We build bagging and case-packing lines for feed, flour and cement plants, where stacking at the end of the line is still done by hand.
We want a four-axis palletizing robot arm of our own to sell with these lines.

1. We need 300 a year. It is a middle-priced product: buyers compare prices, but a stopped line costs them more.
2. It must carry 80 kg, gripper included, at 2,850 mm from its vertical axis with the tool face 400 mm above the floor. The tool face must also rise to 1,900 mm at 1,500 mm from that axis.
3. Loads are bags and cases up to 800 x 600 mm. They must stay level throughout and be turned about the vertical.
4. Pallets stand around the robot, so it must serve 300° of turn.
5. It must do 800 cycles an hour: lift 80 kg by 400 mm, swing 60° at 2,000 mm, set down and return.
6. Grippers fit ISO 9409-1-100-6-M8. They need air at 6 bar through an 8 mm hose, 24 V and six signals.
7. The controller stands in its own cabinet and supplies 400 V. Its cables must unplug at the robot.
8. The robot stands on a steel floor plate 800 mm square. It weighs 1,000 kg at most and travels whole on truck forks of 120 x 50 mm.
9. It works in dusty halls at 5 to 40°C.
10. If the power fails, the load must stay up, and work must resume without setting the axes again.
11. The three main axes need mechanical end stops that halt the loaded arm from full speed if the controller fails.
12. The maker is a foundry and machine shop. Patterns and fixtures are affordable, but permanent moulds for large parts are not. It can't grind gear teeth.

---

**What 80 kg at 2,850 mm asks for**

I put the shoulder 175 mm ahead of the waist and 690 mm up, with a lower arm of 1,200 mm, a forearm of 1,430 mm and the tool axis 215 mm ahead of the wrist. With the lower arm 75° forward and the tool face at 400 mm, this reaches about 2,900 mm. With the lower arm upright and the forearm 15° above level, the tool face stands at 690 + 1,200 + 370 - 141 = 2,119 mm.

A tool that stays level loads the arm as if it hung at the wrist pivot. At full reach that pivot is 2,460 mm from the shoulder, so the payload asks 80 x 9.81 x 2.46 = 1,930 N m. With the arm's own weight I estimate 5,650 N m at worst.

800 cycles an hour leave 4.5 s each.

**Where the elbow's drive sits**

The elbow could be driven from the turret through a crank and a push rod. That keeps the 67.5 kg of motor and reducer off the elbow and spares the shoulder 67.5 x 9.81 x 1.16 = 770 N m. But I want the arms to open from 25° to 155°, to stack close in as well as far out. At both ends a crank parallelogram keeps only sin 25° = 0.42 of its lever, and it brings more pivots.

I put the drive on the elbow axis. The lower arm stands beside the forearm, with 20 mm between their flanks, so the two can fold past each other.

**Keeping the bag level**

A driven wrist would have to hold 80 x 9.81 x 0.215 = 169 N m for the payload alone. That is more than the 167 N m rating of the reducer that turns the flange, so a larger drive would ride at the arm's end, and a control fault could tip the load.

Two parallelograms do it without power. One runs from the turret's post through the bowed rear link to the elbow plate, the other from that plate through the front link to the wrist. The front one has a short side of 334 mm. With the forearm 15° up it is 16.6° from flat and its lever falls to 95 mm, so any give in the pivots shows most there. A pin on the forearm stops it from going further.

**Taking weight off the shoulder**

The shoulder reducer is rated at 3,136 N m, so 5,650 N m needs help. A nitrogen cylinder pushes on the lower arm's root, 165 mm from the shoulder. Fully forward at 5°C it stands at 177 bar, and its 35 mm rod gives 17.0 kN at a lever of 162 mm, or 2,760 N m. That leaves 2,890 N m there. The estimated worst holding torque now comes less far forward, where the gas has a shorter lever, and falls to 3,080 N m.

For that the gas is charged at 20°C to 130 x 293/278 = 137 bar. With 130 bar the cold would take 15/293 = 5% of its thrust, and the shoulder would hold about 3,220 N m, 3% over its reducer's rating.

A coil spring with the same forces, 12.5 kN rising to 17.0 kN over 165 mm, has a rate of 27 N/mm. It would need 620 mm of deflection within 439 mm between pins.

Warm and in a quick stroke the gas may reach 227 bar. The barrel, 60 mm inside and 75 mm outside, then sees 103 MPa of hoop stress. A crash into the forward block squeezes the gas by another 7%, to 227 / 0.93^1.4 = 251 bar. A 280 bar burst plug guards it.

**Four drives against their loads**

Motors 1 to 3 are the same 28.4 N m servo. I take 80% efficiency for them.

- Waist: 34.86 x 4 x 28.4 x 0.8 = 3,170 N m from the motor, 1,960 from the reducer. Full reach has about 1,620 kg m², so 40°/s² takes 1,130 N m.
- Shoulder: 171 x 28.4 x 0.8 = 3,885 N m from the motor, 3,136 from the reducer, against 3,080 held.
- Elbow: 162 x 28.4 x 0.8 = 3,680 N m, against about 2,000 held and 3,200 while gathering speed.
- Flange: 81 x 2.4 = 194 N m before losses, rated at 165. An 80 kg case of 800 x 600 mm has 6.7 kg m² and needs 130 N m to reach 280°/s in 0.25 s.

The reducers' main bearings set the loaded speed. I let the controller tilt reducer 1 by 8,400 N m of 8,820 allowed, and reducer 2 by 6,700 of 7,056. At full reach that leaves 50°/s at the waist, 25 at the shoulder and 40 at the elbow. Reducer 2's tilt reaches 6,610 N m, of which 240 come from the extra gas for the cold: 12 bar on the rod, or 1,150 N, 210 mm from its bearings.

A waist motor on the axis would block the cables' way. I set it 150 mm aside and drive a hollow reducer through 24 and 96 teeth of module 2.5. Hardened teeth would need grinding, so both gears are hobbed in 42CrMo4 tempered to 300 HB. I estimate 560 MPa on the flanks at peak torque, of 700 allowed.

**Iron for the body, bar and sheet for the rest**

The nine large pieces are ductile iron, sand cast. Welded boxes would need jigs, stress relief and many hours for each robot, while 300 a year pay for patterns. The castings carry 1.5° of draft on most walls and 3 mm of stock on most machined faces, and cores hollow the arms. The shoulder's full peak torque of 7,840 N m puts only about 17 MPa into the lower arm beside its upper window, so stiffness and castable walls set the section.

Pins, caps, motor plates and most of the balancer's parts are turned. The connector box and fork pockets are sawn tube, and the cable plates are laser cut. Motors, reducers, bearings, seals, buffers and connectors are bought.

**Six pivots in dust**

Each pivot of the levelling linkage has two taper roller bearings, 30 x 55 x 17 mm, between lip seals. A shim pack under the cap sets 0.02 to 0.05 mm of preload from outside, so no eye needs hand fitting. A gaiter covers the balancer's rod.

**Ending each travel**

The waist's lug meets a sleeved 35 mm steel pin, which bends in a crash. I estimate that it absorbs the 4,100 J of full speed at full reach. Shoulder and elbow end on four polyurethane blocks, 54 mm high and good for 2,600 J each, in which they give by 30 mm.

If the lower arm leaned back 37°, the post would leave it only 9 mm more, enough for a 25 mm block and 750 J. It therefore leans back 28° at most. At the blocks' radius of 193 mm those 9° are 30 mm, so 39 mm are free. The elbow then stays 1,200 x (sin 37° - sin 28°) = 159 mm farther forward, which costs some room close in.

**Ten lines through the waist**

Eight motor cables, a tool cable and the air hose fill 826 mm² of the 2,124 mm² in the 52 mm cable guard. Beyond the turret the harness runs outside in a sleeve, fixed on both sides of each joint with a loose loop between. It can be changed without opening the arm, but it is exposed to knocks.

A lithium cell in the connector box keeps the encoders' count of turns.

**Building and servicing**

Assembly goes upward: base; turret with reducer 1 and post; motor 1; the shoulder's drive; lower arm; forearm with the elbow's drive; wrist; elbow plate and links; balancer; harness. The balancer goes on empty and is charged in place. It must be let down at its valve before its pin or blocks come off. The fork pockets and their stands come off on site, before the anchors are tightened.

**Check against the brief**

- 80 kg at 2,850 mm: the reach is met, with about 2,900 mm; the load isn't shown yet. The shoulder is 2% under its reducer's rating at 5°C, where the gas pushes least, and reducer 1's bearing 5% under its limit, but both rest on estimated weights. They must be worked out again with the castings' real weights, and a larger reducer chosen if either is over.
- Height: met, 2,119 mm at most, and 1,900 mm at 1,500 mm out, with the lower arm 15° back of 28° and the forearm 8° up of 15°.
- Level load, turned: met; the flange turns ±360°. Stiffness near the top of the forearm's rise is to be tested.
- 300° of turn: met, 330°.
- 800 cycles an hour: to be tested. At about 85°/s² a 60° swing takes 2 x √(60/85) = 1.7 s, so two leave 1.1 s for gripping and releasing if lifting overlaps the swing.
- Tool flange, air and signals: met, up to the sockets on the wrist. From there the gripper's own lines must follow the flange's turn, which is to be tested.
- 400 V and unpluggable cables: met, with two panel sockets and an air fitting.
- Floor plate: met. The feet cover 628 mm, and the sockets end 341 mm from the axis.
- Mass: met, 850 kg. The fork pockets open 140 x 70 mm; balance on the forks is to be tested.
- Dust and temperature: to be tested.
- Power failure: met by calculation. The 43 N m brakes hold 7,350 N m at the shoulder, against 5,650 even without gas, and 6,970 at the elbow, against about 2,000. The cell keeps the position.
- End stops from full speed without the controller: to be tested. The forward block's 2,600 J cover the loaded arm at full reach and full speed, with its fall. A motor still driving at its peak adds 7,840 x 30/193 = 1,220 J, and whether the block takes these too must be worked out before release, and a larger one fitted if it doesn't. At the rear stop the arms open by 62 + 15 = 77° at most, so the wrist is √(1,200² + 1,430² - 2 x 1,200 x 1,430 x cos 77°) = 1,650 mm from the shoulder, against 2,460 at full reach, and the same block has less to take. The brief's height needs only 15° of the 28° that the arm leans back.
- Price: not costed; castings, machining and bought drives have yet to be priced.

If the balancer loses its gas, the shoulder motor can't hold full reach continuously. The controller therefore watches its holding current and stops the robot. It does so at a tenth lost, but 5% already puts the shoulder over its reducer's rating at 5°C, so that threshold must come down or the reducer go up a size.

design.py (build123d, millimetres) builds the pieces and their assembly, and ends with product, the parts list, where each made piece names the folder of its shop programs. Its other words: bodies: what moves as one, the first standing still; joins: how the copies of a body hold; joints: a tree, each at 0 in the pose drawn; flexible: thin and springy; loops: pins that close a linkage; couples: gears, screws, belts and cables; cables: drawn only; order: each copy with the way it comes from, and how far; show: about six seconds of the product at work; stands: false if it is held, hung or bolted down; mounted: what a wall, door or bench holds; slings: cloth or cord fast to two bodies; yearly: how many are made in a year; spec: the ratings, loads, sizes and flows of such a product; drives: what moves each axis; tools: tool points with their payload; unit: two parts of one bought reducer or screw. Part 1 of 5:

FILE: design.py
"""Four-axis palletizing robot: 80 kg payload, 2,850 mm reach, axis 3 driven at the elbow."""
import math
from functools import cache
from typing import NamedTuple

from build123d import *


# ---------------------------------------------------------------- skeleton
# Side points are (x, z). "Near" is the distance from the arm's middle plane toward -y.
BASE_TURN = -6  # the base stands this far round from the arm
SHOULDER = (-175, 690)
LOWER_ARM, LEAN = 1200, 25  # length, degrees back from upright
FOREARM, DROOP = 1430, 35  # length, degrees below level
FRONT_EAR = (-285, 175)  # short side of the front parallelogram
REAR_EAR = (375, 145)  # short side of the rear parallelogram
TOOL_AXIS, TOOL_FACE = -215, -141  # from the wrist pivot
WAIST_SWING, SHOULDER_RANGE, ELBOW_RANGE = 165, (-3, 100), (-5, 125)  # degrees: from the base's axis, forward and open from the drawn pose
FOREARM_RISE = 15  # degrees above level, at most


def polar(radius, angle, about=(0, 0)):
    return about[0] + radius * math.cos(math.radians(angle)), about[1] + radius * math.sin(math.radians(angle))


def plus(a, b):
    return a[0] + b[0], a[1] + b[1]


def circle_of(radius, count, start=0):
    return [polar(radius, start + 360 * k / count) for k in range(count)]


def clusters(radius, middle, spread):
    """Three groups of holes, a third of a turn apart, each at +- the angles in spread."""
    return [polar(radius, middle + 120 * k + way * angle) for k in range(3) for angle in spread for way in (-1, 1)]


ARM_ANGLE = 90 - LEAN
ELBOW = polar(LOWER_ARM, ARM_ANGLE, SHOULDER)
WRIST = polar(-FOREARM, DROOP, ELBOW)
POST_EYE, PLATE_REAR = plus(SHOULDER, REAR_EAR), plus(ELBOW, REAR_EAR)
PLATE_FRONT, WRIST_EAR = plus(ELBOW, FRONT_EAR), plus(WRIST, FRONT_EAR)

# ---------------------------------------------------------------- shop sizes
DRAFT, POCKET_DRAFT, STOCK, CORE_PRINT = 1.5, 3, 3, 30  # sand castings: degrees, degrees, machining allowance, length
LEAD, SEAL_LEAD = 1, 1.5  # lead-in chamfers: of bores and spigots, and of the steps that a seal enters
PILOT_PLAY, RUN_PLAY, REDUCER_PLAY = 0.03, 0.05, 0.04  # taken off the shaft
PITCH = {3: 0.5, 4: 0.7, 5: 0.8, 6: 1, 8: 1.25, 10: 1.5, 12: 1.75, 16: 2}
CLEAR = {3: 3.4, 4: 4.5, 5: 5.5, 6: 6.6, 8: 9, 10: 11, 12: 13.5, 16: 17.5, 20: 22}
HEAD = {3: 5.5, 4: 7, 5: 8.5, 6: 10, 8: 13, 10: 16, 12: 18, 16: 24}  # ISO 4762
SEAT = {5: 9.5, 6: 11, 8: 14, 10: 17, 12: 20, 16: 26}  # counterbores
KEY = {3: 2.5, 4: 3, 5: 4, 6: 5, 8: 6, 10: 8, 12: 10, 16: 14}
EDGE_BREAK = 0.3  # taken off the rims of the castings' milled faces; not drawn
TOOLING_HOLE = 6  # holds a long casting on the machine's table
ON_FLOOR = (Align.CENTER, Align.CENTER, Align.MIN)
HANGING = (Align.CENTER, Align.CENTER, Align.MAX)


# ---------------------------------------------------------------- sketches and machined features
class Disc(NamedTuple):
    """A boss that an outline wraps."""
    x: float
    y: float
    r: float


def outline(plane, *nodes):
    """A face, counter-clockwise round Discs and through corners (x, y, fillet radius)."""
    wraps = [n.r if isinstance(n, Disc) else 0 for n in nodes]
    ways = []
    for k, a in enumerate(nodes):
        j = (k + 1) % len(nodes)
        b = nodes[j]
        ways.append(math.degrees(math.atan2(b[1] - a[1], b[0] - a[0]) - math.asin((wraps[j] - wraps[k]) / math.dist(a[:2], b[:2]))) - 90)
    with BuildSketch(plane) as sketch:
        with BuildLine():
            for k, a in enumerate(nodes):
                j = (k + 1) % len(nodes)
                if wraps[k]:
                    half = (ways[k] - ways[k - 1]) % 360 / 2
                    ThreePointArc(*[polar(wraps[k], ways[k - 1] + half * i, a) for i in range(3)])
                Line(polar(wraps[k], ways[k], a), polar(wraps[j], ways[k], nodes[j]))
        make_face()
        for node, wrap in zip(nodes, wraps):
            if not wrap and node[2]:
                fillet(sketch.vertices().sort_by_distance(node[:2])[0], node[2])
    return sketch.sketch


def section(*corners):
    """Half of a round piece, (radius, z) or (radius, z, chamfer), to be revolved about Z."""
    with BuildSketch(Plane.XZ) as sketch:
        Polygon(*chamfered(corners), align=None)
    return sketch.sketch


def chamfered(corners):
    points = []
    for k, corner in enumerate(corners):
        if len(corner) == 2:
            points.append(corner)
            continue
        for other in (corners[k - 1], corners[(k + 1) % len(corners)]):
            share = corner[2] / math.dist(corner[:2], other[:2])
            points.append((corner[0] + (other[0] - corner[0]) * share, corner[1] + (other[1] - corner[1]) * share))
    return points


def top(z, x=0, y=0):
    return Plane((x, y, z), (1, 0, 0), (0, 0, 1))


def under(z, x=0, y=0):
    return Plane((x, y, z), (1, 0, 0), (0, 0, -1))


def near(n, x=0, z=0):
    return Plane((x, -n, z), (1, 0, 0), (0, -1, 0))


def far(y, x=0, z=0):
    return Plane((x, y, z), (1, 0, 0), (0, 1, 0))


def flipped(spots):
    """The same spots, seen from the other side of the piece."""
    return [(u, -v) for u, v in spots]


class Flat(NamedTuple):
    """A milled face: round (size a diameter) or oblong (size a pair); stock stands above it."""
    name: str
    face: Plane
    size: float | tuple
    stock: float = STOCK
    spots: list = [(0, 0)]
    corner: float = 12


class Bore(NamedTuple):
    """A stepped bore, (diameter, depth) from the mouth inward; grooves are (diameter, depth of the middle, width)."""
    name: str
    face: Plane
    steps: list
    spots: list = [(0, 0)]
    grooves: list = []
    lead: float = LEAD
    back: float = 0  # lead-in at the far end
    sealing: tuple = ()  # the further steps that a seal enters

    @property
    def wall(self):
        """(radius, depth) from the mouth inward."""
        corners, above = [], 0
        for k, (d, depth) in enumerate(self.steps):
            lead = SEAL_LEAD * (k in self.sealing) if k else self.lead
            corners += [(d / 2 + lead, above), (d / 2, above + lead), (d / 2, depth)]
            above = depth
        return list(dict.fromkeys(corners))

    @property
    def mouths(self):
        """Each step that has a lead-in, as a bore of its own."""
        return [self, *[Bore(self.name + ", sealing step", self.face.offset(-self.steps[k - 1][1]), self.steps[k:], self.spots, lead=SEAL_LEAD) for k in self.sealing]]

    @property
    def from_behind(self):
        """The far end's lead-in, as a bore of its own."""
        d, depth = self.steps[-1]
        return Bore(self.name, Plane(self.face.offset(-depth).origin, self.face.x_dir, -self.face.z_dir), [(d, self.back + 5)], flipped(self.spots), lead=self.back)


class Holes(NamedTuple):
    """Drilled holes. kind: "drill", "tap" or "ream"; seat: counterbore (diameter, depth); sink: countersink diameter."""
    name: str
    face: Plane
    spots: list
    d: float
    depth: float
    kind: str = "drill"
    through: bool = False
    seat: tuple = (0, 0)
    sink: float = 0
    pitch: float = 0

    @property
    def lead(self):
        return self.pitch or PITCH[self.d]

    @property
    def core(self):
        return round(self.d - self.lead + 0.01, 1)

    @property
    def drilled(self):
        return self.depth + (3 * self.lead if self.kind == "tap" and not self.through else 0)

    def places(self, lift=0):
        """Where the screws' heads bear."""
        return [self.face.location * Pos(u, v, lift - self.seat[1]) for u, v in self.spots]


def cutters(*features):
    """The metal that milled faces, bores and holes take away."""
    for f in features:
        with BuildPart() as cutter:
            if isinstance(f, Flat):
                with BuildSketch():
                    RectangleRounded(*f.size, f.corner) if isinstance(f.size, tuple) else Circle(f.size / 2)
                extrude(amount=f.stock + 1)
            elif isinstance(f, Bore):
                *wall, (r, depth) = f.wall
                revolve(section(*dict.fromkeys([(0, 0), *[(x, -z) for x, z in wall], (r, f.back - depth), (r + f.back, -depth), (0, -depth)])), Axis.Z)
                for d, middle, width in f.grooves:
                    with Locations((0, 0, -middle)):
                        Cylinder(d / 2, width)
            else:
                Cylinder(f.d / 2, f.depth, align=HANGING)
                if f.drilled > f.depth:
                    Cylinder(f.core / 2, f.drilled, align=HANGING)
                if f.seat[0]:
                    Cylinder(f.seat[0] / 2, f.seat[1], align=HANGING)
                if f.sink:
                    Cone(f.d / 2, f.sink / 2, (f.sink - f.d) / 2, align=HANGING)
        yield from (f.face.location * Pos(u, v) * cutter.part for u, v in f.spots)


def machine(*features):
    """Cuts the features, one after the other, out of the piece that is being built."""
    for feature in features:
        add(list(cutters(feature)), mode=Mode.SUBTRACT)


def drafted(sketch, ahead, behind, taper=DRAFT, mode=Mode.ADD):
    """Extrudes a sketch that lies on the parting to both sides, with draft."""
    for amount in (ahead, -behind):
        if amount:
            extrude(sketch, amount, taper=taper, mode=mode)


def rim(piece, axis, at):
    """The edges of a piece that lie in the plane square to the axis at that coordinate."""
    return [e for e in piece.edges() if all(abs((e @ t).dot(axis.direction) - at) < 0.01 for t in (0, 0.5, 1))]


def wall_of(piece, plane):
    """The outer edges of the largest face in that plane."""
    faces = [f for f in piece.faces().filter_by(plane) if abs(plane.to_local_coords(f.center()).Z) < 0.01]
    return max(faces, key=lambda f: f.area).outer_wire().edges()


# ---------------------------------------------------------------- bought drives: sizes
class Motor(NamedTuple):
    """AC servo motor; z = 0 is its mounting face, the shaft points to -z."""
    frame: float
    corner: float  # diameter over the corners
    pilot: float
    pcd: float
    screw: int
    flange: float
    body: float
    length: float
    shaft: float
    shaft_length: float
    key: float
    end_screw: int
    kg: float
    # its adapter plate
    plate: float
    spigot: float
    seal: tuple  # shaft, outside, width
    plug: float  # diameter of its power plug


MOTOR_180 = Motor(180, 226, 114.3, 200, 12, 18, 185, 232, 35, 79, 10, 8, 23.5, 16, 100, (50, 68, 8), 46)
MOTOR_80 = Motor(80, 104, 70, 90, 5, 8, 102, 140, 19, 35, 6, 4, 3.1, 12, 64, (28, 40, 7), 26)
MOTOR_PILOT, MOTOR_COLLAR, SPIGOT_LENGTH, O_CORD = 3, 5, 12, 2.5


class Reducer(NamedTuple):
    """Two-stage cycloidal reducer; z = 0 is its output face, the motor lies toward +z."""
    flange_d: float
    body_d: float
    output_d: float
    stations: tuple  # z of the case's nose, flange front, flange back and spigot end, and of the carrier's back
    case_holes: list
    case_screw: int
    output_holes: list  # (spots, thread)
    crank_angle: float
    dowel: tuple
    motor: Motor
    motor_seat: float  # z of the housing's face under the adapter plate
    ratio: float
    kg: float


MOTOR_1_ANGLE = 55
# The hole patterns of reducers 1, 3 and 4 are fitted to their flanges, and yield to the supplier's drawing
WAIST_REDUCER = Reducer(347, 280, 260, (15, 15, 99, 109, 104), circle_of(158, 8, MOTOR_1_ANGLE - 22.5), 16,
                        [([polar(108, 60 + 120 * k + a) for k in range(3) for a in (-20, 0, 20)], 16)], 0, polar(118, 25), MOTOR_180, 200, 34.86, 55.6)
SHOULDER_REDUCER = Reducer(325, 284, 245, (15, 40, 70, 105, 112), circle_of(152, 16, 0), 12,
                           [(clusters(112, 60, (6.5, 19.5, 32.5)), 10), (clusters(90, 60, (10.5,)), 16)], 0, polar(110, 0), MOTOR_180, 148, 171, 44.3)
ELBOW_REDUCER = Reducer(295, 255, 222, (14, 28, 58, 98, 108), circle_of(138, 24, 7.5), 10,
                        [(clusters(80, 0, (8.5, 25.5)) + clusters(58, 0, (11,)), 12)], 60, polar(96, 60), MOTOR_180, 142, 162, 44)
WRIST_REDUCER = Reducer(145, 122, 105, (3, 31, 45, 60, 64), circle_of(66.5, 16, 11.25), 5,
                        [(clusters(40, 90, (14,)), 8)], 30, polar(46, 90), MOTOR_80, 93, 81, 4.7)
DOWEL, DOWEL_LENGTH, DOWEL_SEAT, PILOT_DEPTH = 8, 18, 11, 10  # a link is on its pilot before the dowel meets the reducer
# Beside a pilot or a round dowel stands a diamond pin. It only clocks the joint, and lets its hole lie 0.14 nearer or farther.
DIAMOND_HEAD, DIAMOND_LAND, DIAMOND_WIDE = 7.94, 1.5, 6  # over its lands, their width, over its corners
DIAMOND_SHANK = DOWEL + 0.02  # p6, tight in its reamed hole
CASE_PIN_HOLES = (9.5, circle_of(152, 8, 11.25))  # reducer 2 comes with them, between its screws
WAIST_FACE, ARM_FACE, WRIST_FACE = 226, 60, -101  # output faces: height, near, height from the wrist pivot
GEAR_MODULE, PINION_TEETH, WHEEL_TEETH, BACKLASH = 2.5, 24, 96, 0.1
GEAR_DISTANCE = GEAR_MODULE * (PINION_TEETH + WHEEL_TEETH) / 2
MOTOR_1_AT = polar(GEAR_DISTANCE, MOTOR_1_ANGLE)


def reducer_seat(name, r, face, sunk, cavity_d):
    """The stepped bore that takes a reducer's case and the spigot of its motor plate; sunk is the reducer's z at the mouth."""
    back, spigot, carrier = r.stations[2:]
    return Bore(name, face, [(r.flange_d + 6, back - sunk), (r.body_d, spigot + 2 - sunk), (cavity_d, carrier + 4 - sunk), (r.motor.spigot, r.motor_seat - sunk)],
                back=LEAD, sealing=(1,))


def motor_taps(m, face, depth, turn=0):
    """Blind, so that no grease passes the motor plate's O-ring by them."""
    return Holes("motor screws", face, circle_of(m.pcd / 2, 4, 45 + turn), m.screw, depth, "tap")


# ---------------------------------------------------------------- passive pivots: sizes
# All six run on a pair of taper roller bearings 32006 X, back to back. Each cup lies against a circlip of its own.
# The cone at the pin's shoulder is tight on it; the one at the cap slides, so that it can be set.
# The cap clamps a shim pack to the pin's end. The pack is chosen at assembly, from the end play measured with a thick one, for 0.02 to 0.05 of preload.
BEARING_BORE, BEARING_OD, BEARING_WIDTH, CUP_WIDTH = 30, 55, 17, 13
CUP_SEAT, CAGE_ROOM = BEARING_OD - 0.04, 6  # P7; between the cups
PIVOT_SEAL, SEAL_ROOM = (40, BEARING_OD, 6), 7
CIRCLIP, CIRCLIP_GROOVE = 2, (58, 2.15)  # DIN 472 55 x 2
EYE, SHIM = 2 * (SEAL_ROOM + BEARING_WIDTH) + CAGE_ROOM, (10.5, 28, 1)
PIN_D, PIN_SEAT, PIN_GAP = PIVOT_SEAL[0], 36, 3
PIN_FLANGE_D, PIN_FLANGE, PIN_SCREWS, PIN_JACKS = 66, 8, circle_of(26, 4), circle_of(26, 2, 45)
CAP_D, CAP, CAP_GAP, CAP_SCREW = 86, 6, 1, 10
CORED_EYE = 48


def eye_bore(face, spots, width=EYE):
    d, wide = CIRCLIP_GROOVE
    first = SEAL_ROOM + BEARING_WIDTH + CIRCLIP - wide / 2
    return Bore("bearing bore", face, [(CUP_SEAT, width)], spots, [(d, z, wide) for z in (first, width - first)], back=LEAD)


def pin_taps(face, spots):
    return Holes("pin screws", face, [plus(s, p) for s in spots for p in PIN_SCREWS], 5, 12, "tap")


# ---------------------------------------------------------------- end stops and zeroing holes: sizes
class Buffer(NamedTuple):
    """A block of hard polyurethane on a steel sole."""
    name: str
    long: float
    wide: float
    high: float


class StopPin(NamedTuple):
    """A tough steel pin in a polyurethane sleeve; z = 0 on the boss that it stands in."""
    d: float
    depth: float
    high: float  # under its head
    head: tuple  # diameter, height
    buffer_d: float

    @property
    def sleeve(self):
        """Stretched over the pin."""
        return self.d - 1, self.buffer_d, self.high


# Axes 2 and 3 end on blocks, each struck squarely by a cast face. A block springs back from a jog; a crash upsets it, from 58 kN on, and it is renewed.
# A block takes 2,600 J in 30 mm, at 165 kN in the end: the loaded arm at full reach and 105 degrees a second, with its fall. The elbow's 900 J take 15 mm and 85 kN.
# Backward the post leaves the shoulder 39 mm past its range.
TALL_BUFFER = Buffer("Buffer block", 54, 34, 54)
BUFFER_SOLE, BUFFER_SCREWS, OVERRUN = 8, [(-15, 0), (15, 0)], 0.4  # the last in degrees past the range
SHOULDER_STOP_R, DOG_R, DOG_ANGLE, DOG_END = 193, (166, 218), (19, 10), 22  # two dogs, wide at the root and narrow at the end, on the lower arm's back pass over the turret's cast rim and meet its horn
REAR_DOG, FORWARD_DOG = -28, 178  # their striking flanks, from the arm's axis
TAIL_R, TAIL_FROM, TAIL_TO = 180, 26, 42  # the forearm's tail ends the elbow's opening
CLOSING_STOP_AT = 280  # and its lower flank, this far from the elbow, the closing
# The waist's pin stays straight under the drive's peak torque (25 kN, 540 MPa). In a crash it bends, at 5,000 N m and 77 kN, which put 190 MPa into the turret's lug.
# It takes the 2,000 J that the controller allows the waist by leaning 23 degrees, and the 4,100 J of full speed at full reach by 47; the lug holds it up to 58. It lifts out to be renewed.
WAIST_STOP = StopPin(35, 70, 90, (39, 6), 47)
# A pin on the forearm's head meets a lug on the elbow plate's back 16 degrees before the wrist's parallelogram lies flat, wherever the shoulder stands.
# It stays straight when the elbow is jogged against it (18 kN). In a crash it bends, at 32 kN, and takes the elbow's 720 J in 8 degrees.
LEVEL_STOP, LEVEL_STOP_R, LEVEL_STOP_ANGLE = StopPin(30, 70, 104, (34, 4), 40), 174, 72
# An axis is zeroed by a gauge pin through two reamed holes: the waist on the base's axis, the lower arm upright, the elbow as drawn. On axis 4 a two-pin gauge spans them.
ZERO_PIN, WAIST_ZERO, ELBOW_ZERO, FLANGE_ZERO = 8, polar(186, 10), 163, 135


class Stop(NamedTuple):
    """A buffer on a drafted cast face: its own face lies at spot and looks along way, z off the casting's parting."""
    parting: Plane
    spot: tuple
    way: float
    z: float
    buffer: Buffer = TALL_BUFFER

    @property
    def taps(self):
        lean = math.copysign(math.tan(math.radians(DRAFT)), self.z)
        seat = Plane((*polar(-self.buffer.high, self.way, self.spot), self.z), (*polar(1, self.way + 90), 0), (*polar(1, self.way), lean))
        return Holes("buffer screws", Plane(self.parting.location * seat.location), BUFFER_SCREWS, 6, 15, "tap")

    def corners(self, behind=0, long=None):
        """The ends of the cast face on the parting, or of a line behind it."""
        middle = polar(abs(self.z) * math.tan(math.radians(DRAFT)) - self.buffer.high - behind, self.way, self.spot)
        return [(*polar((long or self.buffer.long + 4) / 2, self.way + turn, middle), 3) for turn in (-90, 90)]


def dog(radii, start, end, about=(0, 0)):
    """The corners of a lug with radial flanks."""
    return [(*polar(r, angle, about), 4) for r, angle in zip((*radii, *radii[::-1]), (start, start, end, end))]


def radial(radius, angle, z, about=(0, 0)):
    """A plane that touches an upright round of that radius."""
    return Plane((*polar(radius, angle, about), z), (0, 0, 1), (*polar(1, angle), 0))


# ---------------------------------------------------------------- base
BASE_FOOT_R, BASE_TOP_R, BASE_TOP, BASE_WALL, BASE_PARTING = 262, 222, 150, 32, 3
COLLAR_R, COLLAR_TOP, DECK_UNDER, DECK_HOLE = 166, 230, 194, 112
PILOT_R, PILOT_TOP = 141, WAIST_FACE + PILOT_DEPTH
FOOT = [(110, 180), (159, 314), (280, 314), (314, 280), (314, 159), (180, 110)]
FOOT_TOP, PAD_TOP, RIB_AT, RIB_SPLAY = 26, 30, 45, 20  # a rib's line starts this far beside the axis, and leans toward its foot
SKIRT = [(BASE_PARTING, 333, 27, 22), (FOOT_TOP + 2, 331, 25, 20), (BASE_TOP, 224, 19, 10)]  # z; the ribs' reach, thickness and blend into the cone
STAND_AT, STAND = (240, 256), (100, 150, 92, 8)  # tube 150 x 100 x 8, cut 92 long
POCKET_Y, POCKET = 260, (150, 80, 100, 5)  # tube 150 x 80 x 5, cut 100 long
# The stands and pockets are for transport. They come off before the washers and nuts go on the M20 anchors, and the two dowels into the floor plate.
STAND_BOLTS, ANCHORS, FLOOR_DOWEL = [(-20, 26), (20, 26)], [(-22, -22), (22, -22)], (0, 8)
NOSE_END, NOSE_HALF, CHEEK = 322, 104, 18  # carries the connector box, its rear
BOX_X, BOX = 274, (80, 160, 136, 4)  # tube 160 x 80 x 4
BOX_SCREWS = [(BOX_X, y) for y in (-68, 68)]
TIE_SCREWS = [(14, -67), (14, 67)]
STOP_X, STOP_Z, STOP_GROOVE, STOP_BOSS = 200, 200, (31, 42, 8), (156, 232, 44)  # groove: diameter, depth of its middle, width; boss: from, to, half width
DRAIN_ANGLE, DRAIN_Z, DRAIN_R = 100, 208, 76
CORNERS = [(1, 1), (-1, 1), (-1, -1), (1, -1)]


def on_feet(spots):
    return [(i * (STAND_AT[0] + u), j * (STAND_AT[1] + v)) for i, j in CORNERS for u, v in spots]


BASE_SOLES = Flat("soles", under(0), (120, 120), spots=[(i * 252, j * 252) for i, j in CORNERS])
BASE_DECK = Flat("face under the deck", under(DECK_UNDER), 252)
BASE_PADS = Flat("stand pads", top(PAD_TOP), (124, 122), spots=on_feet([(0, 0)]))
BASE_COLLAR = Flat("pilot ring", top(PILOT_TOP), 2 * PILOT_R + 4)
BASE_STOP_FACE = Flat("stop boss", top(STOP_Z, STOP_X + 4), (68, 2 * STOP_BOSS[2] + 16), corner=8)
BASE_PILOT = Bore("reducer pilot", top(PILOT_TOP), [(WAIST_REDUCER.output_d, PILOT_DEPTH)])
BASE_BOX_SEAT = Flat("box seat", top(BASE_TOP - STOCK, BOX_X), (BOX[0] + 3, BOX[1] + 3), corner=10)
BASE_BOLTS = Holes("reducer screws", under(DECK_UNDER), flipped(WAIST_REDUCER.output_holes[0][0]), CLEAR[16], WAIST_FACE - DECK_UNDER, through=True)
BASE_STAND_TAPS = Holes("stand screws", top(PAD_TOP), on_feet(STAND_BOLTS), 12, PAD_TOP, "tap", True)
BASE_ANCHORS = Holes("floor anchors", top(PAD_TOP), on_feet(ANCHORS), CLEAR[20], PAD_TOP, through=True)
BASE_FLOOR_DOWELS = Holes("floor dowels", top(PAD_TOP), on_feet([FLOOR_DOWEL])[::2], 12, PAD_TOP, "ream", True)
BASE_DOWEL = Holes("dowel", top(WAIST_FACE), [WAIST_REDUCER.dowel], DOWEL, 12, "ream")
BASE_STOP_SEAT = Bore("stop pin", top(STOP_Z, STOP_X), [(WAIST_STOP.d, WAIST_STOP.depth)])
BASE_STOP_SCREW = Holes("stop pin's set screw", far(STOP_BOSS[2], STOP_X, STOP_Z - STOP_GROOVE[1]), [(0, 0)], 8, STOP_BOSS[2] - STOP_GROOVE[0] / 2, "tap", True)
BASE_KEY_WAY = Holes("way for its key", BASE_STOP_SCREW.face.offset(NOSE_HALF - STOP_BOSS[2]), [(0, 0)], CLEAR[12], CHEEK, through=True)
BASE_ZERO = Holes("zeroing hole", top(STOP_Z), [WAIST_ZERO], ZERO_PIN, 12, "ream")
BASE_BOX_TAPS = Holes("box and tie bar screws", top(BASE_TOP - STOCK), BOX_SCREWS + [plus((BOX_X, 0), spot) for spot in TIE_SCREWS], 6, 15, "tap")
BASE_DRAIN_WAY = Holes("grease way", top(WAIST_FACE), [polar(DRAIN_R, DRAIN_ANGLE)], 6, WAIST_FACE - DRAIN_Z + 3)
DRAIN_FACE = radial(COLLAR_R + 1, DRAIN_ANGLE, DRAIN_Z)
BASE_DRAIN_BORE = Holes("grease drain", DRAIN_FACE, [(0, 0)], 10, COLLAR_R - DRAIN_R + 8)
BASE_DRAIN = Holes("drain plug", DRAIN_FACE, [(0, 0)], 12, 14, "tap", pitch=1.5)
BASE_TOOLING = Holes("tooling holes", top(FOOT_TOP), [(i * u, j * v) for i, j in CORNERS for u, v in ((285, 181), (225, 181))], TOOLING_HOLE, FOOT_TOP, through=True)


def skirt(z, reach, thick, blend):
    """The base's cone at one height, with the two ribs that run out to each foot."""
    r = BASE_FOOT_R + (BASE_TOP_R - BASE_FOOT_R) * (z - BASE_PARTING) / (BASE_TOP - BASE_PARTING)
    with BuildSketch(top(z)) as sketch:
        with Locations(Rot(0, 0, 30)):  # its seam lies in a rib
            Circle(r)
        with PolarLocations(0, 4), Locations(*[Pos(0, way * RIB_AT) * Rot(0, 0, way * RIB_SPLAY) for way in (1, -1)]):
            RectangleRounded(reach, thick, 4, align=(Align.MIN, Align.CENTER))
        fillet([v for v in sketch.vertices() if abs(math.hypot(v.X, v.Y) - r) < 0.01], blend)
    return sketch.sketch


@cache
def base_pattern():
    parting = top(BASE_PARTING)
    with BuildPart() as base:
        loft([skirt(*level) for level in SKIRT], ruled=True)
        revolve(outline(Plane.XZ, (0, BASE_TOP - 1, 0), (BASE_TOP_R - 3, BASE_TOP - 1, 0), (BASE_TOP_R - 6, BASE_TOP + 1, 0), (COLLAR_R + 2, BASE_TOP + 6, 34),
                        (COLLAR_R - 1, COLLAR_TOP, 0), (PILOT_R + 1, COLLAR_TOP, 2), (PILOT_R, PILOT_TOP + STOCK, 0), (0, PILOT_TOP + STOCK, 0)), Axis.Z)
        for turn in range(0, 360, 90):  # four feet, each between two ribs
            plane = parting.rotated((0, 0, turn))
            extrude(outline(plane, *[(x, y, 8) for x, y in FOOT[::-1]]), FOOT_TOP - BASE_PARTING, taper=DRAFT)
            extrude(outline(plane, (305, 196, 8), (305, 276, 8), (276, 305, 8), (196, 305, 8), (196, 196, 8)), -BASE_PARTING - STOCK, taper=10)
        for i, j in CORNERS:  # pads under the stands
            pad = [(186, 202), (294, 202), (294, 292), (278, 308), (186, 308)][::i * j]
            extrude(outline(top(FOOT_TOP - 1), *[(i * x, j * y, 6) for x, y in pad]), PAD_TOP + STOCK - FOOT_TOP + 1, taper=10)
        extrude(outline(parting, (120, -NOSE_HALF - 4, 0), (NOSE_END + 4, -NOSE_HALF - 4, 14), (NOSE_END + 4, NOSE_HALF + 4, 14), (120, NOSE_HALF + 4, 0)), BASE_TOP - BASE_PARTING - 0.5, taper=DRAFT)
        for y in (-1, 1):  # cheeks that guard the connector box
            mid = y * (NOSE_HALF - CHEEK / 2)
            loft([outline(top(z), (start, mid - half, 4), (end, mid - half, 4), (end, mid + half, 4), (start, mid + half, 4))
                  for z, start, end, half in ((BASE_TOP - 4, 160, NOSE_END - 8, CHEEK / 2 - 0.5), (COLLAR_TOP + 1, 164, 184, CHEEK / 2 - 3))], ruled=True)
        start, end, half = STOP_BOSS
        extrude(outline(top(BASE_TOP - 2), (start, -half, 0), (end, -half, 12), (end, half, 12), (start, half, 0)), STOP_Z + STOCK - BASE_TOP + 2, taper=DRAFT)
    return base.part


@cache
def base_hollow():
    """The room inside; it runs on past the casting where the core rests in the sand."""
    mouth = BASE_FOOT_R - BASE_WALL
    with BuildPart() as room:
        revolve(outline(Plane.XZ, (0, -CORE_PRINT, 0), (mouth - 3, -CORE_PRINT, 0), (mouth, BASE_PARTING, 0), (BASE_TOP_R - BASE_WALL + 8, BASE_TOP - BASE_WALL, 14), (COLLAR_R - 28, BASE_TOP - BASE_WALL + 2, 14),
                        (COLLAR_R - 31, DECK_UNDER - STOCK, 6), (DECK_HOLE / 2 + 2, DECK_UNDER - STOCK, 0), (DECK_HOLE / 2 - 1, PILOT_TOP + CORE_PRINT, 0), (0, PILOT_TOP + CORE_PRINT, 0)), Axis.Z)
        drafted(outline(top(BASE_PARTING), (150, -86, 0), (NOSE_END - 12, -86, 12), (NOSE_END - 12, 86, 12), (150, 86, 0)), BASE_TOP - BASE_WALL - 6, CORE_PRINT, 2)
        extrude(outline(top(110), (BOX_X - 37, -58, 12), (BOX_X + 30, -58, 12), (BOX_X + 30, 58, 12), (BOX_X - 37, 58, 12)), 45, taper=2)  # cable way
        with Locations((STOP_X, 0, BASE_TOP - BASE_WALL - 10)):  # the stop pin's seat, and under it a way for a drift
            Cone(WAIST_STOP.d / 2 - STOCK, WAIST_STOP.d / 2 - STOCK - 2, STOP_Z + CORE_PRINT - BASE_TOP + BASE_WALL + 10, align=ON_FLOOR)
    return room.part


def make_base():
    with BuildPart() as base:
        add(base_pattern())
        add(base_hollow(), mode=Mode.SUBTRACT)
        machine(BASE_SOLES, BASE_DECK, BASE_PADS, BASE_COLLAR, BASE_STOP_FACE, BASE_PILOT, BASE_BOX_SEAT, BASE_BOLTS, BASE_STAND_TAPS, BASE_ANCHORS,
                BASE_FLOOR_DOWELS, BASE_DOWEL, BASE_STOP_SEAT, BASE_STOP_SCREW, BASE_KEY_WAY, BASE_ZERO, BASE_BOX_TAPS, BASE_DRAIN_WAY, BASE_DRAIN_BORE, BASE_DRAIN, BASE_TOOLING)
    return base.part


def stop_pin_profile(pin, *groove):
    r, (head, thick) = (pin.d - RUN_PLAY) / 2, pin.head
    return [(0, pin.high + thick), (head / 2, pin.high + thick, LEAD), (head / 2, pin.high), (r, pin.high), *groove, (r, -pin.depth, LEAD), (0, -pin.depth)]


def waist_stop_profile():
    r, (groove, middle, wide) = (WAIST_STOP.d - RUN_PLAY) / 2, STOP_GROOVE
    return stop_pin_profile(WAIST_STOP, (r, wide / 2 - middle), (groove / 2, wide / 2 - middle), (groove / 2, -wide / 2 - middle), (r, -wide / 2 - middle))


def make_waist_stop_pin():
    with BuildPart() as pin:
        revolve(section(*waist_stop_profile()), Axis.Z)
    return pin.part


# ---------------------------------------------------------------- turret (parted on y = 0)
RING_R, RING_UNDER = 174, WAIST_FACE + WAIST_REDUCER.stations[2]
DECK_R, DECK_LOW, DECK_HIGH = 181, 374, 424
MOTOR_1_SEAT = WAIST_FACE + WAIST_REDUCER.motor_seat
HOUSING_R, HOUSING_FACE, HOUSING_BACK = 181, 18, SHOULDER_REDUCER.motor_seat - ARM_FACE
WALL_NEAR, WALL_FAR, NECK_FAR = 17, 2, 62
WINDOW = [(-42, 426, 8), (80, 426, 8), (80, 532, 42), (-42, 532, 42)]
TOWER_NEAR, TOWER_START, TOWER_END, POST_FOOT, TOWER_FLOOR = 110, 120, 277, 570, 24
MOTOR_1_PAD = 156
BALANCER_NEAR, FORK_GAP, FORK_NEAR, FORK_FACE = 205, 80, 275, 158
TRUNNION_AT, BLOCK_HALF, BLOCK_SCREW_SPAN = (220, 498), 74, 116
UPRIGHT = [(46, 400, 0), (FORK_FACE + 7, 400, 0), (FORK_FACE + 7, 583, 10), (92, 583, 12), (46, 468, 40)]
LUG_R, LUG_UNDER, LUG_HALF, LUG_ROOT_HALF = 211, 265, 21, 36  # the waist's stop lug: half its width at the tip, and where it leaves the ring
CHAMBER_D, CHAMBER_TOP, PINION_ROOM = 276, 384, (76, 343)  # gear chamber; diameter and floor of the pinion's cored room
SUN_BEARING, SUN_PRESS, TUBE_SEAL = (80, 100, 10), 0.01, (65, 85, 10)  # the turning inner ring is tight on the sun (k5); the outer one, whose load stands still, slides into its seat (H7)
SUN_RELIEF, TUBE_SEAL_TOP, GUARD_FLANGE, HUB_BORE = 95, 26, 3, 70  # the shoulder touches the bearing's outer ring only
POST_SCREWS = [(POST_EYE[0] + u, -n) for u in (-63, 63) for n in (42, 86)]
POST_DOWELS = [(POST_EYE[0] + u, -64) for u in (-42, 42)]
SLEEVE_CLIP_AT, MOTORS_CLIP_AT = (-78, -112), (-88, 104)
HORN_NEAR, HORN_FAR, HORN_BUFFERS_AT, HORN_ROOT = 55, 32, 37, (-36, 52)  # the root runs along the housing between these angles
SHOULDER_STOPS = [Stop(Plane.XZ, polar(SHOULDER_STOP_R, angle, SHOULDER), angle - 90 * way, HORN_BUFFERS_AT)
                  for way, angle in ((1, ARM_ANGLE + FORWARD_DOG + SHOULDER_RANGE[1] + OVERRUN), (-1, ARM_ANGLE + REAR_DOG + SHOULDER_RANGE[0] - OVERRUN))]
ZERO_EAR = 90 + REAR_DOG + DOG_ANGLE[1] / 2  # faces the rear dog when the arm stands upright

TURRET_UNDER = Flat("reducer 1 face", under(RING_UNDER), 2 * RING_R + 4, 5)
TURRET_BULGE = Flat("face under the pinion", under(RING_UNDER).rotated((0, 0, MOTOR_1_ANGLE)).shift_origin((*polar(170, MOTOR_1_ANGLE), RING_UNDER)), (84, 230), 5)
TURRET_CHAMBER = Bore("reducer 1 pilot", under(RING_UNDER), [(WAIST_REDUCER.body_d, 12), (CHAMBER_D, 24)])
TURRET_HUB_FACE = Flat("hub", under(CHAMBER_TOP), 136)
TURRET_HUB = Bore("bearing and seal seats", under(CHAMBER_TOP), [(SUN_BEARING[1], 12), (SUN_RELIEF, 14), (TUBE_SEAL[1], TUBE_SEAL_TOP + GUARD_FLANGE), (HUB_BORE, DECK_HIGH + 3 - CHAMBER_TOP)], sealing=(2,))
TURRET_CASE_1_TAPS = Holes("reducer 1 screws", under(RING_UNDER), flipped(WAIST_REDUCER.case_holes), 16, 28, "tap")
TURRET_MOTOR_1_FACE = Flat("motor 1 seat", top(MOTOR_1_SEAT).rotated((0, 0, MOTOR_1_ANGLE)).shift_origin((*MOTOR_1_AT, MOTOR_1_SEAT)), (MOTOR_1_PAD + 4, MOTOR_1_PAD + 4))
TURRET_PINION_BORE = Bore("motor 1 bore", top(MOTOR_1_SEAT, *MOTOR_1_AT), [(MOTOR_180.spigot, 16)])
TURRET_MOTOR_1_TAPS = motor_taps(MOTOR_180, top(MOTOR_1_SEAT, *MOTOR_1_AT), 20, MOTOR_1_ANGLE)
TURRET_POST_FACE = Flat("post seat", top(POST_FOOT, POST_EYE[0], -66), (210, 96), STOCK + 1, corner=25)
TURRET_POST_TAPS = Holes("post screws", top(POST_FOOT), POST_SCREWS, 10, 23, "tap")
TURRET_POST_DOWELS = Holes("post dowels", top(POST_FOOT), POST_DOWELS, DOWEL, 12, "ream")
TURRET_CLIP_TAP = Holes("cable clips", top(DECK_HIGH - 1.8), [SLEEVE_CLIP_AT, MOTORS_CLIP_AT], 6, 16, "tap")
TURRET_SEAT_2 = reducer_seat("reducer 2 seat", SHOULDER_REDUCER, near(HOUSING_FACE, *SHOULDER), ARM_FACE - HOUSING_FACE, 252)
TURRET_CASE_2_TAPS = Holes("reducer 2 screws", near(ARM_FACE - SHOULDER_REDUCER.stations[2], *SHOULDER), SHOULDER_REDUCER.case_holes, 12, 23, "tap")
TURRET_MOTOR_2_FACE = Flat("motor 2 seat", far(HOUSING_BACK, *SHOULDER), 264)
TURRET_MOTOR_2_TAPS = motor_taps(MOTOR_180, far(HOUSING_BACK, *SHOULDER), 19)
FORK_PLANE = Plane((FORK_FACE, -BALANCER_NEAR, TRUNNION_AT[1]), (0, 1, 0), (1, 0, 0))
# Milling these seats leaves a ledge, on which the blocks stand.
TURRET_FORK_FACE = Flat("bearing block seats", FORK_PLANE.shift_origin((FORK_FACE, -BALANCER_NEAR - 2, TRUNNION_AT[1] + 12)), (160, 2 * (BLOCK_HALF + 12)), 7, corner=8)
TURRET_FORK_TAPS = Holes("bearing block screws", FORK_PLANE, [(u * 55, v * BLOCK_SCREW_SPAN / 2) for u, v in CORNERS], 12, 24, "tap")
TURRET_UPRIGHT_TAP = Holes("spare hole", near(FORK_NEAR), [(103, 567)], 8, 14, "tap")
TURRET_ZEROS = [Holes("zeroing hole 1", top(DECK_HIGH), [WAIST_ZERO], ZERO_PIN, DECK_HIGH - DECK_LOW, "ream", True),
                Holes("zeroing hole 2", near(WALL_NEAR), [polar(SHOULDER_STOP_R, ZERO_EAR, SHOULDER)], ZERO_PIN, 2 * WALL_NEAR, "ream", True)]
TURRET_GREASE_1 = Holes("grease inlet 1", radial(RING_R, 150, 360), [(0, 0)], 8, 42, "tap", True, pitch=1)
TURRET_GREASE_2 = Holes("grease inlet 2", far(HOUSING_BACK, *SHOULDER), [(0, -121)], 8, 32, "tap", True, pitch=1)
TURRET_TOOLING = Holes("tooling holes", top(DECK_HIGH), [(70, -BALANCER_NEAR), (185, -BALANCER_NEAR), (236, 24), (178, 178), (20, 200)], TOOLING_HOLE, DECK_HIGH - DECK_LOW, through=True)


def drafted_slab(low, high):
    """What keeps draft along y on the level faces of the turret."""
    fall = 300 * math.tan(math.radians(1))
    return outline(Plane.YZ, (-300, low + fall, 0), (0, low, 0), (300, low + fall, 0), (300, high - fall, 0), (0, high, 0), (-300, high - fall, 0))


def stop_lug():
    """Hangs beside the reducer's flange, thickens to its root and runs out into the neck."""
    flank = [(LUG_HALF, LUG_UNDER - 1, 0), (LUG_ROOT_HALF + 1, RING_UNDER + 8, 20), (LUG_ROOT_HALF - 2, DECK_LOW - 10, 40), (WALL_NEAR + 1, DECK_HIGH - 6, 80), (WALL_NEAR - 2, 480, 0)]
    with BuildPart() as lug:
        drafted(outline(Plane.XZ, (-LUG_R, LUG_UNDER, 4), (-RING_R - 3, LUG_UNDER, 4), (-RING_R - 3, RING_UNDER + 1, 0), (-150, RING_UNDER + 1, 0), (-150, 478, 0), (-LUG_R, 478, 0)),
                LUG_ROOT_HALF + 2, LUG_ROOT_HALF + 2)
        extrude(outline(Plane.YZ, *flank, *[(-y, z, r) for y, z, r in flank[::-1]]), -LUG_R - 1, mode=Mode.INTERSECT)
    return lug.part


@cache
def turret_pattern():
    """The outside, before the cores take out the gear chamber, the reducer seat and the fork's gap."""
    with BuildPart() as ring:
        extrude(outline(top(RING_UNDER - 6), Disc(0, 0, RING_R), Disc(*MOTOR_1_AT, 58)), 70)
        extrude(drafted_slab(RING_UNDER - 5, DECK_HIGH), 300, both=True, mode=Mode.INTERSECT)
    with BuildPart() as deck:
        extrude(outline(top(DECK_LOW), Disc(0, 0, DECK_R), (10, -DECK_R - 1, 14), (26, -FORK_NEAR, 12), (208, -FORK_NEAR, 16), (213, -TOWER_NEAR - 2, 12), (TOWER_END - 2, -TOWER_NEAR - 2, 12),
                        (TOWER_END + 2, 0, 12), Disc(*MOTOR_1_AT, 122)), DECK_HIGH - DECK_LOW + 1)
        fillet(wall_of(deck, top(DECK_HIGH + 1)), 11)
        extrude(drafted_slab(DECK_LOW, DECK_HIGH), 300, both=True, mode=Mode.INTERSECT)
    with BuildPart() as turret:
        add([ring.part, deck.part])
        with BuildSketch(TURRET_MOTOR_1_FACE.face.offset(STOCK)):
            RectangleRounded(MOTOR_1_PAD, MOTOR_1_PAD, 8)
        extrude(amount=-14, taper=-POCKET_DRAFT)
        with BuildPart() as housing:
            drafted(outline(Plane.XZ, Disc(*SHOULDER, HOUSING_R), (-LUG_R + 4, 470, 110), (-LUG_R + 16, 400, 0), (-48, 400, 0), (-48, 545, 20)), WALL_NEAR, NECK_FAR)
            fillet(wall_of(housing, far(NECK_FAR)), 8)
        with Locations(near(0, *SHOULDER)):
            Cone(HOUSING_R - 1, HOUSING_R - 2, HOUSING_FACE, align=ON_FLOOR)
        with Locations(far(NECK_FAR - 1, *SHOULDER)):
            Cone(165, 126, HOUSING_BACK + STOCK - NECK_FAR + 1, align=ON_FLOOR)
        with BuildPart() as wall:
            drafted(outline(Plane.XZ, (-70, 400, 0), (TOWER_END - 3, 400, 0), (TOWER_END - 3, POST_FOOT + 2, 8), (104, POST_FOOT + 2, 40), (26, 696, 40), (-70, 746, 0)), WALL_NEAR - 0.5, WALL_FAR)
        extrude(outline(Plane.XZ, (TOWER_START, 398, 0), (TOWER_END, 398, 0), (TOWER_END, POST_FOOT + STOCK + 1, 3), (TOWER_START, POST_FOOT + STOCK + 1, 3)), TOWER_NEAR, taper=1)
        extrude(outline(near(TOWER_NEAR), (170, 428, 10), (250, 428, 10), (250, POST_FOOT - 25, 10), (170, POST_FOOT - 25, 10)), TOWER_FLOOR - TOWER_NEAR, taper=2, mode=Mode.SUBTRACT)
        with BuildPart():
            extrude(outline(near(TOWER_NEAR - 2), *UPRIGHT), FORK_NEAR - TOWER_NEAR + 1.5, taper=1)
            with Locations((TOWER_START, -TOWER_NEAR, POST_FOOT - 2)):  # keeps the upright off the post's seat
                Box(120, 12, 20, align=ON_FLOOR, mode=Mode.SUBTRACT)
        add(stop_lug())
        drafted(outline(Plane.XZ, *[corner for stop in SHOULDER_STOPS for corner in stop.corners()]), HORN_NEAR, HORN_FAR)
        root = [(*polar(r, angle, SHOULDER), 0) for r, angle in ((HOUSING_R - 4, HORN_ROOT[1]), (HOUSING_R - 30, 8), (HOUSING_R - 4, HORN_ROOT[0]))]
        drafted(outline(Plane.XZ, *root, (*polar(DOG_R[1] + 10, -12, SHOULDER), 30), (*polar(DOG_R[1] + 10, 25, SHOULDER), 30)), WALL_NEAR - 1.5, HORN_FAR - 1)
        drafted(outline(Plane.XZ, *dog((HOUSING_R - 8, SHOULDER_STOP_R + 14), ZERO_EAR - 4, ZERO_EAR + 4, SHOULDER)), WALL_NEAR - 1, WALL_NEAR - 1)
        drafted(outline(Plane.XZ, *WINDOW), 30, 8, taper=-2, mode=Mode.SUBTRACT)
    return turret.part


@cache
def turret_hollows():
    """What the three cores leave empty."""
    with BuildPart() as chamber:
        revolve(section((0, RING_UNDER - 6), (CHAMBER_D / 2 - STOCK, RING_UNDER - 6), (CHAMBER_D / 2 - STOCK - 2, CHAMBER_TOP + 2, 3), (68, CHAMBER_TOP + 2), (63, CHAMBER_TOP - STOCK),
                        (32, CHAMBER_TOP - STOCK), (31, DECK_HIGH + 3), (0, DECK_HIGH + 3)), Axis.Z)
        (room, floor), (spigot, depth) = PINION_ROOM, TURRET_PINION_BORE.steps[0]
        with Locations((*MOTOR_1_AT, floor)):
            Cylinder(room / 2, MOTOR_1_SEAT - floor, align=ON_FLOOR)
        with Locations((*MOTOR_1_AT, MOTOR_1_SEAT - depth - 1)):
            Cylinder(spigot / 2 - STOCK, depth + STOCK + 2, align=ON_FLOOR)
    with BuildPart() as fork:
        with Locations((105, -BALANCER_NEAR, DECK_HIGH - 3)):
            Box(150, FORK_GAP, 170, align=ON_FLOOR)
    return chamber.part, cored(TURRET_SEAT_2), fork.part


def cored(bore):
    """The room that a core leaves in a stepped bore: the bore less its machining stock, with draft."""
    wall, above = [(0, STOCK + 1)], -STOCK - 1
    for d, depth in bore.steps:
        floor = depth + STOCK + 1 if depth == bore.steps[-1][1] else depth - STOCK
        wall += [(d / 2 - STOCK, -above), (d / 2 - STOCK - 1, -floor)]
        above = floor
    with BuildPart() as room:
        revolve(section(*wall, (0, -above)), Axis.Z)
    return bore.face.location * room.part

def make_turret():
    with BuildPart() as turret:
        add(turret_pattern())
        add(turret_hollows(), mode=Mode.SUBTRACT)
        machine(TURRET_UNDER, TURRET_BULGE, TURRET_CHAMBER, TURRET_HUB_FACE, TURRET_HUB, TURRET_CASE_1_TAPS, TURRET_MOTOR_1_FACE, TURRET_PINION_BORE, TURRET_MOTOR_1_TAPS, TURRET_POST_FACE, TURRET_POST_TAPS,
                TURRET_POST_DOWELS, TURRET_CLIP_TAP, TURRET_SEAT_2, TURRET_CASE_2_TAPS, TURRET_MOTOR_2_FACE, TURRET_MOTOR_2_TAPS, TURRET_FORK_FACE,
                TURRET_FORK_TAPS, TURRET_UPRIGHT_TAP, *[stop.taps for stop in SHOULDER_STOPS], *TURRET_ZEROS, TURRET_GREASE_1, TURRET_GREASE_2, TURRET_TOOLING)
    return turret.part


# ---------------------------------------------------------------- post (origin in its eye, z toward the near side)
POST_NEAR, POST_HEAD_R, POST_HEIGHT = 74, 44, POST_EYE[1] - POST_FOOT
POST_LUG, POST_FLANGE, SINK_M10 = Disc(12, 67, 20), (76, 21), 22.4  # ISO 10642
POST_SOLE = Plane((0, -POST_HEIGHT, 0), (1, 0, 0), (0, -1, 0))
POST_FACES = [Flat("eye face", top(EYE / 2), 2 * POST_HEAD_R + 2), Flat("eye back", under(-EYE / 2), CAP_D + 4, 24)]
POST_BORE = eye_bore(top(EYE / 2), [(0, 0)])
POST_SOLE_FACE = Flat("sole", POST_SOLE, (170, 110), 5, [(0, -12)])
POST_BOLTS = Holes("post screws", Plane((0, POST_FLANGE[1] - POST_HEIGHT, 0), (1, 0, 0), (0, 1, 0)), [(x - POST_EYE[0], y + POST_NEAR) for x, y in POST_SCREWS], CLEAR[10], POST_FLANGE[1], through=True, sink=SINK_M10)
POST_DOWEL_HOLES = Holes("dowels", POST_SOLE, [(x - POST_EYE[0], -y - POST_NEAR) for x, y in POST_DOWELS], DOWEL, 12, "ream")
POST_LIFTING_HOLE = Holes("lifting hole", top(11), [POST_LUG[:2]], 12, 22, through=True)


@cache
def post_casting():
    foot, (half, high) = -POST_HEIGHT, POST_FLANGE
    flank = [(52, foot + 8, 0), (49, foot + high + 14, 40), (33, -48, 60), (39, -8, 0)]
    with BuildPart() as post:
        drafted(outline(Plane.XY, *flank, *[(-x, y, r) for x, y, r in flank[::-1]]), 22, 46)
        fillet([e for e in post.edges() if e.bounding_box().size.Z < 0.01 and abs(e.center().Z) > 20 and abs(e.center().X) > 1], 6)
        for face, depth in ((top(22), 14), (under(-46), 38)):
            way = face.z_dir.Z
            extrude(outline(face, *[(x, way * y, r) for x, y, r in [(-31, -160, 14), (0, -194, 12), (31, -160, 14), (22, -54, 10), (-22, -54, 10)][::int(way)]]), -depth, taper=POCKET_DRAFT, mode=Mode.SUBTRACT)
        drafted(outline(Plane.XY, (-half, foot - 4, 0), (half, foot - 4, 0), (half, foot + high, 2), (-half, foot + high, 2)), 30, 54, 1)
        Cone(POST_HEAD_R, POST_HEAD_R - 0.7, EYE / 2 + STOCK, align=ON_FLOOR)
        Cone(POST_HEAD_R - 0.7, POST_HEAD_R, EYE / 2 + STOCK, align=HANGING)
        drafted(outline(Plane.XY, (-22, 20, 0), (30, 20, 0), POST_LUG), 11, 11)
        eye_holes([(0, 0)], 50)
    return post.part


def eye_holes(spots, reach, d=CORED_EYE):
    """Holes that the sand leaves in eyes, with draft to both sides."""
    with BuildSketch() as holes:
        with Locations(*spots):
            Circle(d / 2)
    extrude(holes.sketch, reach, taper=-2, both=True, mode=Mode.SUBTRACT)


def make_post():
    with BuildPart() as post:
        add(post_casting())
        machine(*POST_FACES, POST_BORE, POST_SOLE_FACE, POST_BOLTS, POST_DOWEL_HOLES, POST_LIFTING_HOLE)
    return post.part


# ---------------------------------------------------------------- lower arm (x along it, y to its front, z is near)
ROOT_R, HEAD_R, ARM_BACK, ARM_PARTING, ARM_WALL, ARM_EDGE = 166, 120, 58, 70, 15, 9
ARM_SIDE = [(144, 163, 16), (188, 150, 16), (600, 131, 4000)]  # x, half depth, radius
ARM_CROWN = [(-55, 131, 120), (150, 180, 70), (330, 168, 900), (800, 135, 3000), (1100, 122, 2000)]  # x, near face, radius
ROOT_FLOOR, ROOT_DISC, HEAD_FLOOR, HEAD_RECESS_R, HEAD_BOSS = 86, 92, 108, 100, 127
ARM_WINDOWS, ARM_WINDOW = (446, 745), (148, 108, 30)
ARM_PRINTS = (275, 990)  # core holes in the far wall
CRANK, CRANK_FACE, CRANK_SEAT, ROOT_LUG = 165, 163, (40, 60), 169  # the balancer's pin; the angle of the lug that bears the forward dog
CLAMPS = [(320, 8, 178), (870, 20, 146)]  # x, y and face of the cable clamp pads
CLAMP_SCREWS = [(0, -8), (0, 16)]
ARM_PAD, ROOT_PAD_R, HEAD_PAD_R = ARM_FACE - PILOT_DEPTH, 148, 118
FORE_HALF, FORE_WALL, NOSE_R, FORE_DEEP, FORE_HEAD_R = 38, 9, 46, 110, 149  # the forearm, which the elbow's stops meet
FORE_TAPER = math.degrees(math.asin((FORE_DEEP - NOSE_R) / FOREARM))
FOLD, ELBOW_BUFFERS_AT, ELBOW_BOSS_END, ELBOW_BOSSES = ARM_ANGLE - DROOP, 13, -6, (56, 52)  # the angle between the arms as drawn; near; near; length of each boss
BOSS_WEB, DOG_PAD = 24, (228, -8, 22)  # inside: a web from wall to wall behind each boss; the inner corner and height of a pad behind the rear dog
CLOSED_FLANK, OPEN_TAIL = 270 - FOLD - FORE_TAPER - ELBOW_RANGE[0] + OVERRUN, TAIL_FROM - FOLD - ELBOW_RANGE[1] - OVERRUN
ELBOW_STOPS = [Stop(top(ARM_PARTING, LOWER_ARM), spot, way, ELBOW_BUFFERS_AT - ARM_PARTING)
               for spot, way in ((polar(CLOSING_STOP_AT, CLOSED_FLANK - 90, polar(FORE_DEEP, CLOSED_FLANK)), CLOSED_FLANK - 180), (polar(TAIL_R, OPEN_TAIL), OPEN_TAIL + 90))]

ARM_BACKS = [Flat("root pad", under(ARM_PAD), 2 * ROOT_PAD_R + 4), Flat("head pad", under(ARM_PAD, LOWER_ARM), 2 * HEAD_PAD_R + 2)]
ARM_ROOT_PILOT = Bore("reducer 2 pilot", under(ARM_PAD), [(SHOULDER_REDUCER.output_d, PILOT_DEPTH)])
ARM_HEAD_PILOT = Bore("reducer 3 pilot and pin seat", under(ARM_PAD, LOWER_ARM), [(ELBOW_REDUCER.output_d, PILOT_DEPTH), (PIN_FLANGE_D + 2, HEAD_BOSS - PIN_SEAT - ARM_PAD), (PIN_D, HEAD_BOSS - ARM_PAD)])
ARM_PIN_TAPS = pin_taps(under(HEAD_BOSS - PIN_SEAT), [(LOWER_ARM, 0)])
ARM_TOPS = [Flat("pin boss", top(HEAD_BOSS, LOWER_ARM), 90), Flat("balancer boss", top(CRANK_FACE, 0, CRANK), 92), *[Flat("clamp pad", top(z, x, y), (60, 96), corner=8) for x, y, z in CLAMPS]]
ARM_CRANK_BORE = Bore("balancer pin seat", top(CRANK_FACE, 0, CRANK), [CRANK_SEAT])
ARM_CRANK_BOLT = Holes("balancer pin's screw", under(ARM_BACK), flipped([(0, CRANK)]), CLEAR[16], CRANK_FACE - CRANK_SEAT[1] - ARM_BACK, through=True, seat=(SEAT[16], 17))
ARM_ROOT_BOLTS = [Holes("reducer 2 screws", top(ROOT_DISC), spots, CLEAR[m], ROOT_DISC - ARM_FACE, through=True, seat=(SEAT[m], m + 1)) for spots, m in SHOULDER_REDUCER.output_holes]
ARM_HEAD_BOLTS = [Holes("reducer 3 screws", top(HEAD_FLOOR, LOWER_ARM), spots, CLEAR[m], HEAD_FLOOR - ARM_FACE, through=True, seat=(SEAT[m], m + 2)) for spots, m in ELBOW_REDUCER.output_holes]
ARM_DOWELS = Holes("dowels", under(ARM_FACE), [SHOULDER_REDUCER.dowel, plus((LOWER_ARM, 0), ELBOW_REDUCER.dowel)], DOWEL, 12, "ream")
ARM_DRAINS = [Holes("drain plug", top(z), [spot], 12, z - ARM_FACE, "tap", True, pitch=1.5) for z, spot in ((ROOT_DISC, polar(90, 240)), (HEAD_FLOOR, polar(-62, 0, (LOWER_ARM, 0))))]  # each over a crank gear's room
ARM_CLAMP_TAPS = [Holes("clamp screws", top(z, x, y), CLAMP_SCREWS, 6, 14, "tap") for x, y, z in CLAMPS]
ARM_ZEROS = [Holes("zeroing hole 2", under(DOG_END), flipped([polar(SHOULDER_STOP_R, REAR_DOG + DOG_ANGLE[1] / 2)]), ZERO_PIN, 12, "ream"),
             Holes("zeroing hole 3", under(ARM_BACK, LOWER_ARM), flipped([polar(ELBOW_ZERO, 180 - FOLD)]), ZERO_PIN, ARM_WALL, "ream", True)]
ARM_HEAD_TAP = Holes("spare hole", top(ARM_CROWN[-1][1], LOWER_ARM), [polar(HEAD_R - 11, 104)], 8, 16, "tap")
ARM_TOOLING = Holes("tooling holes", top(ARM_BACK + ARM_WALL), [(x + u, -v) for x in ARM_WINDOWS for u, v in ((-30, -12), (30, -12))], TOOLING_HOLE, ARM_WALL, through=True)
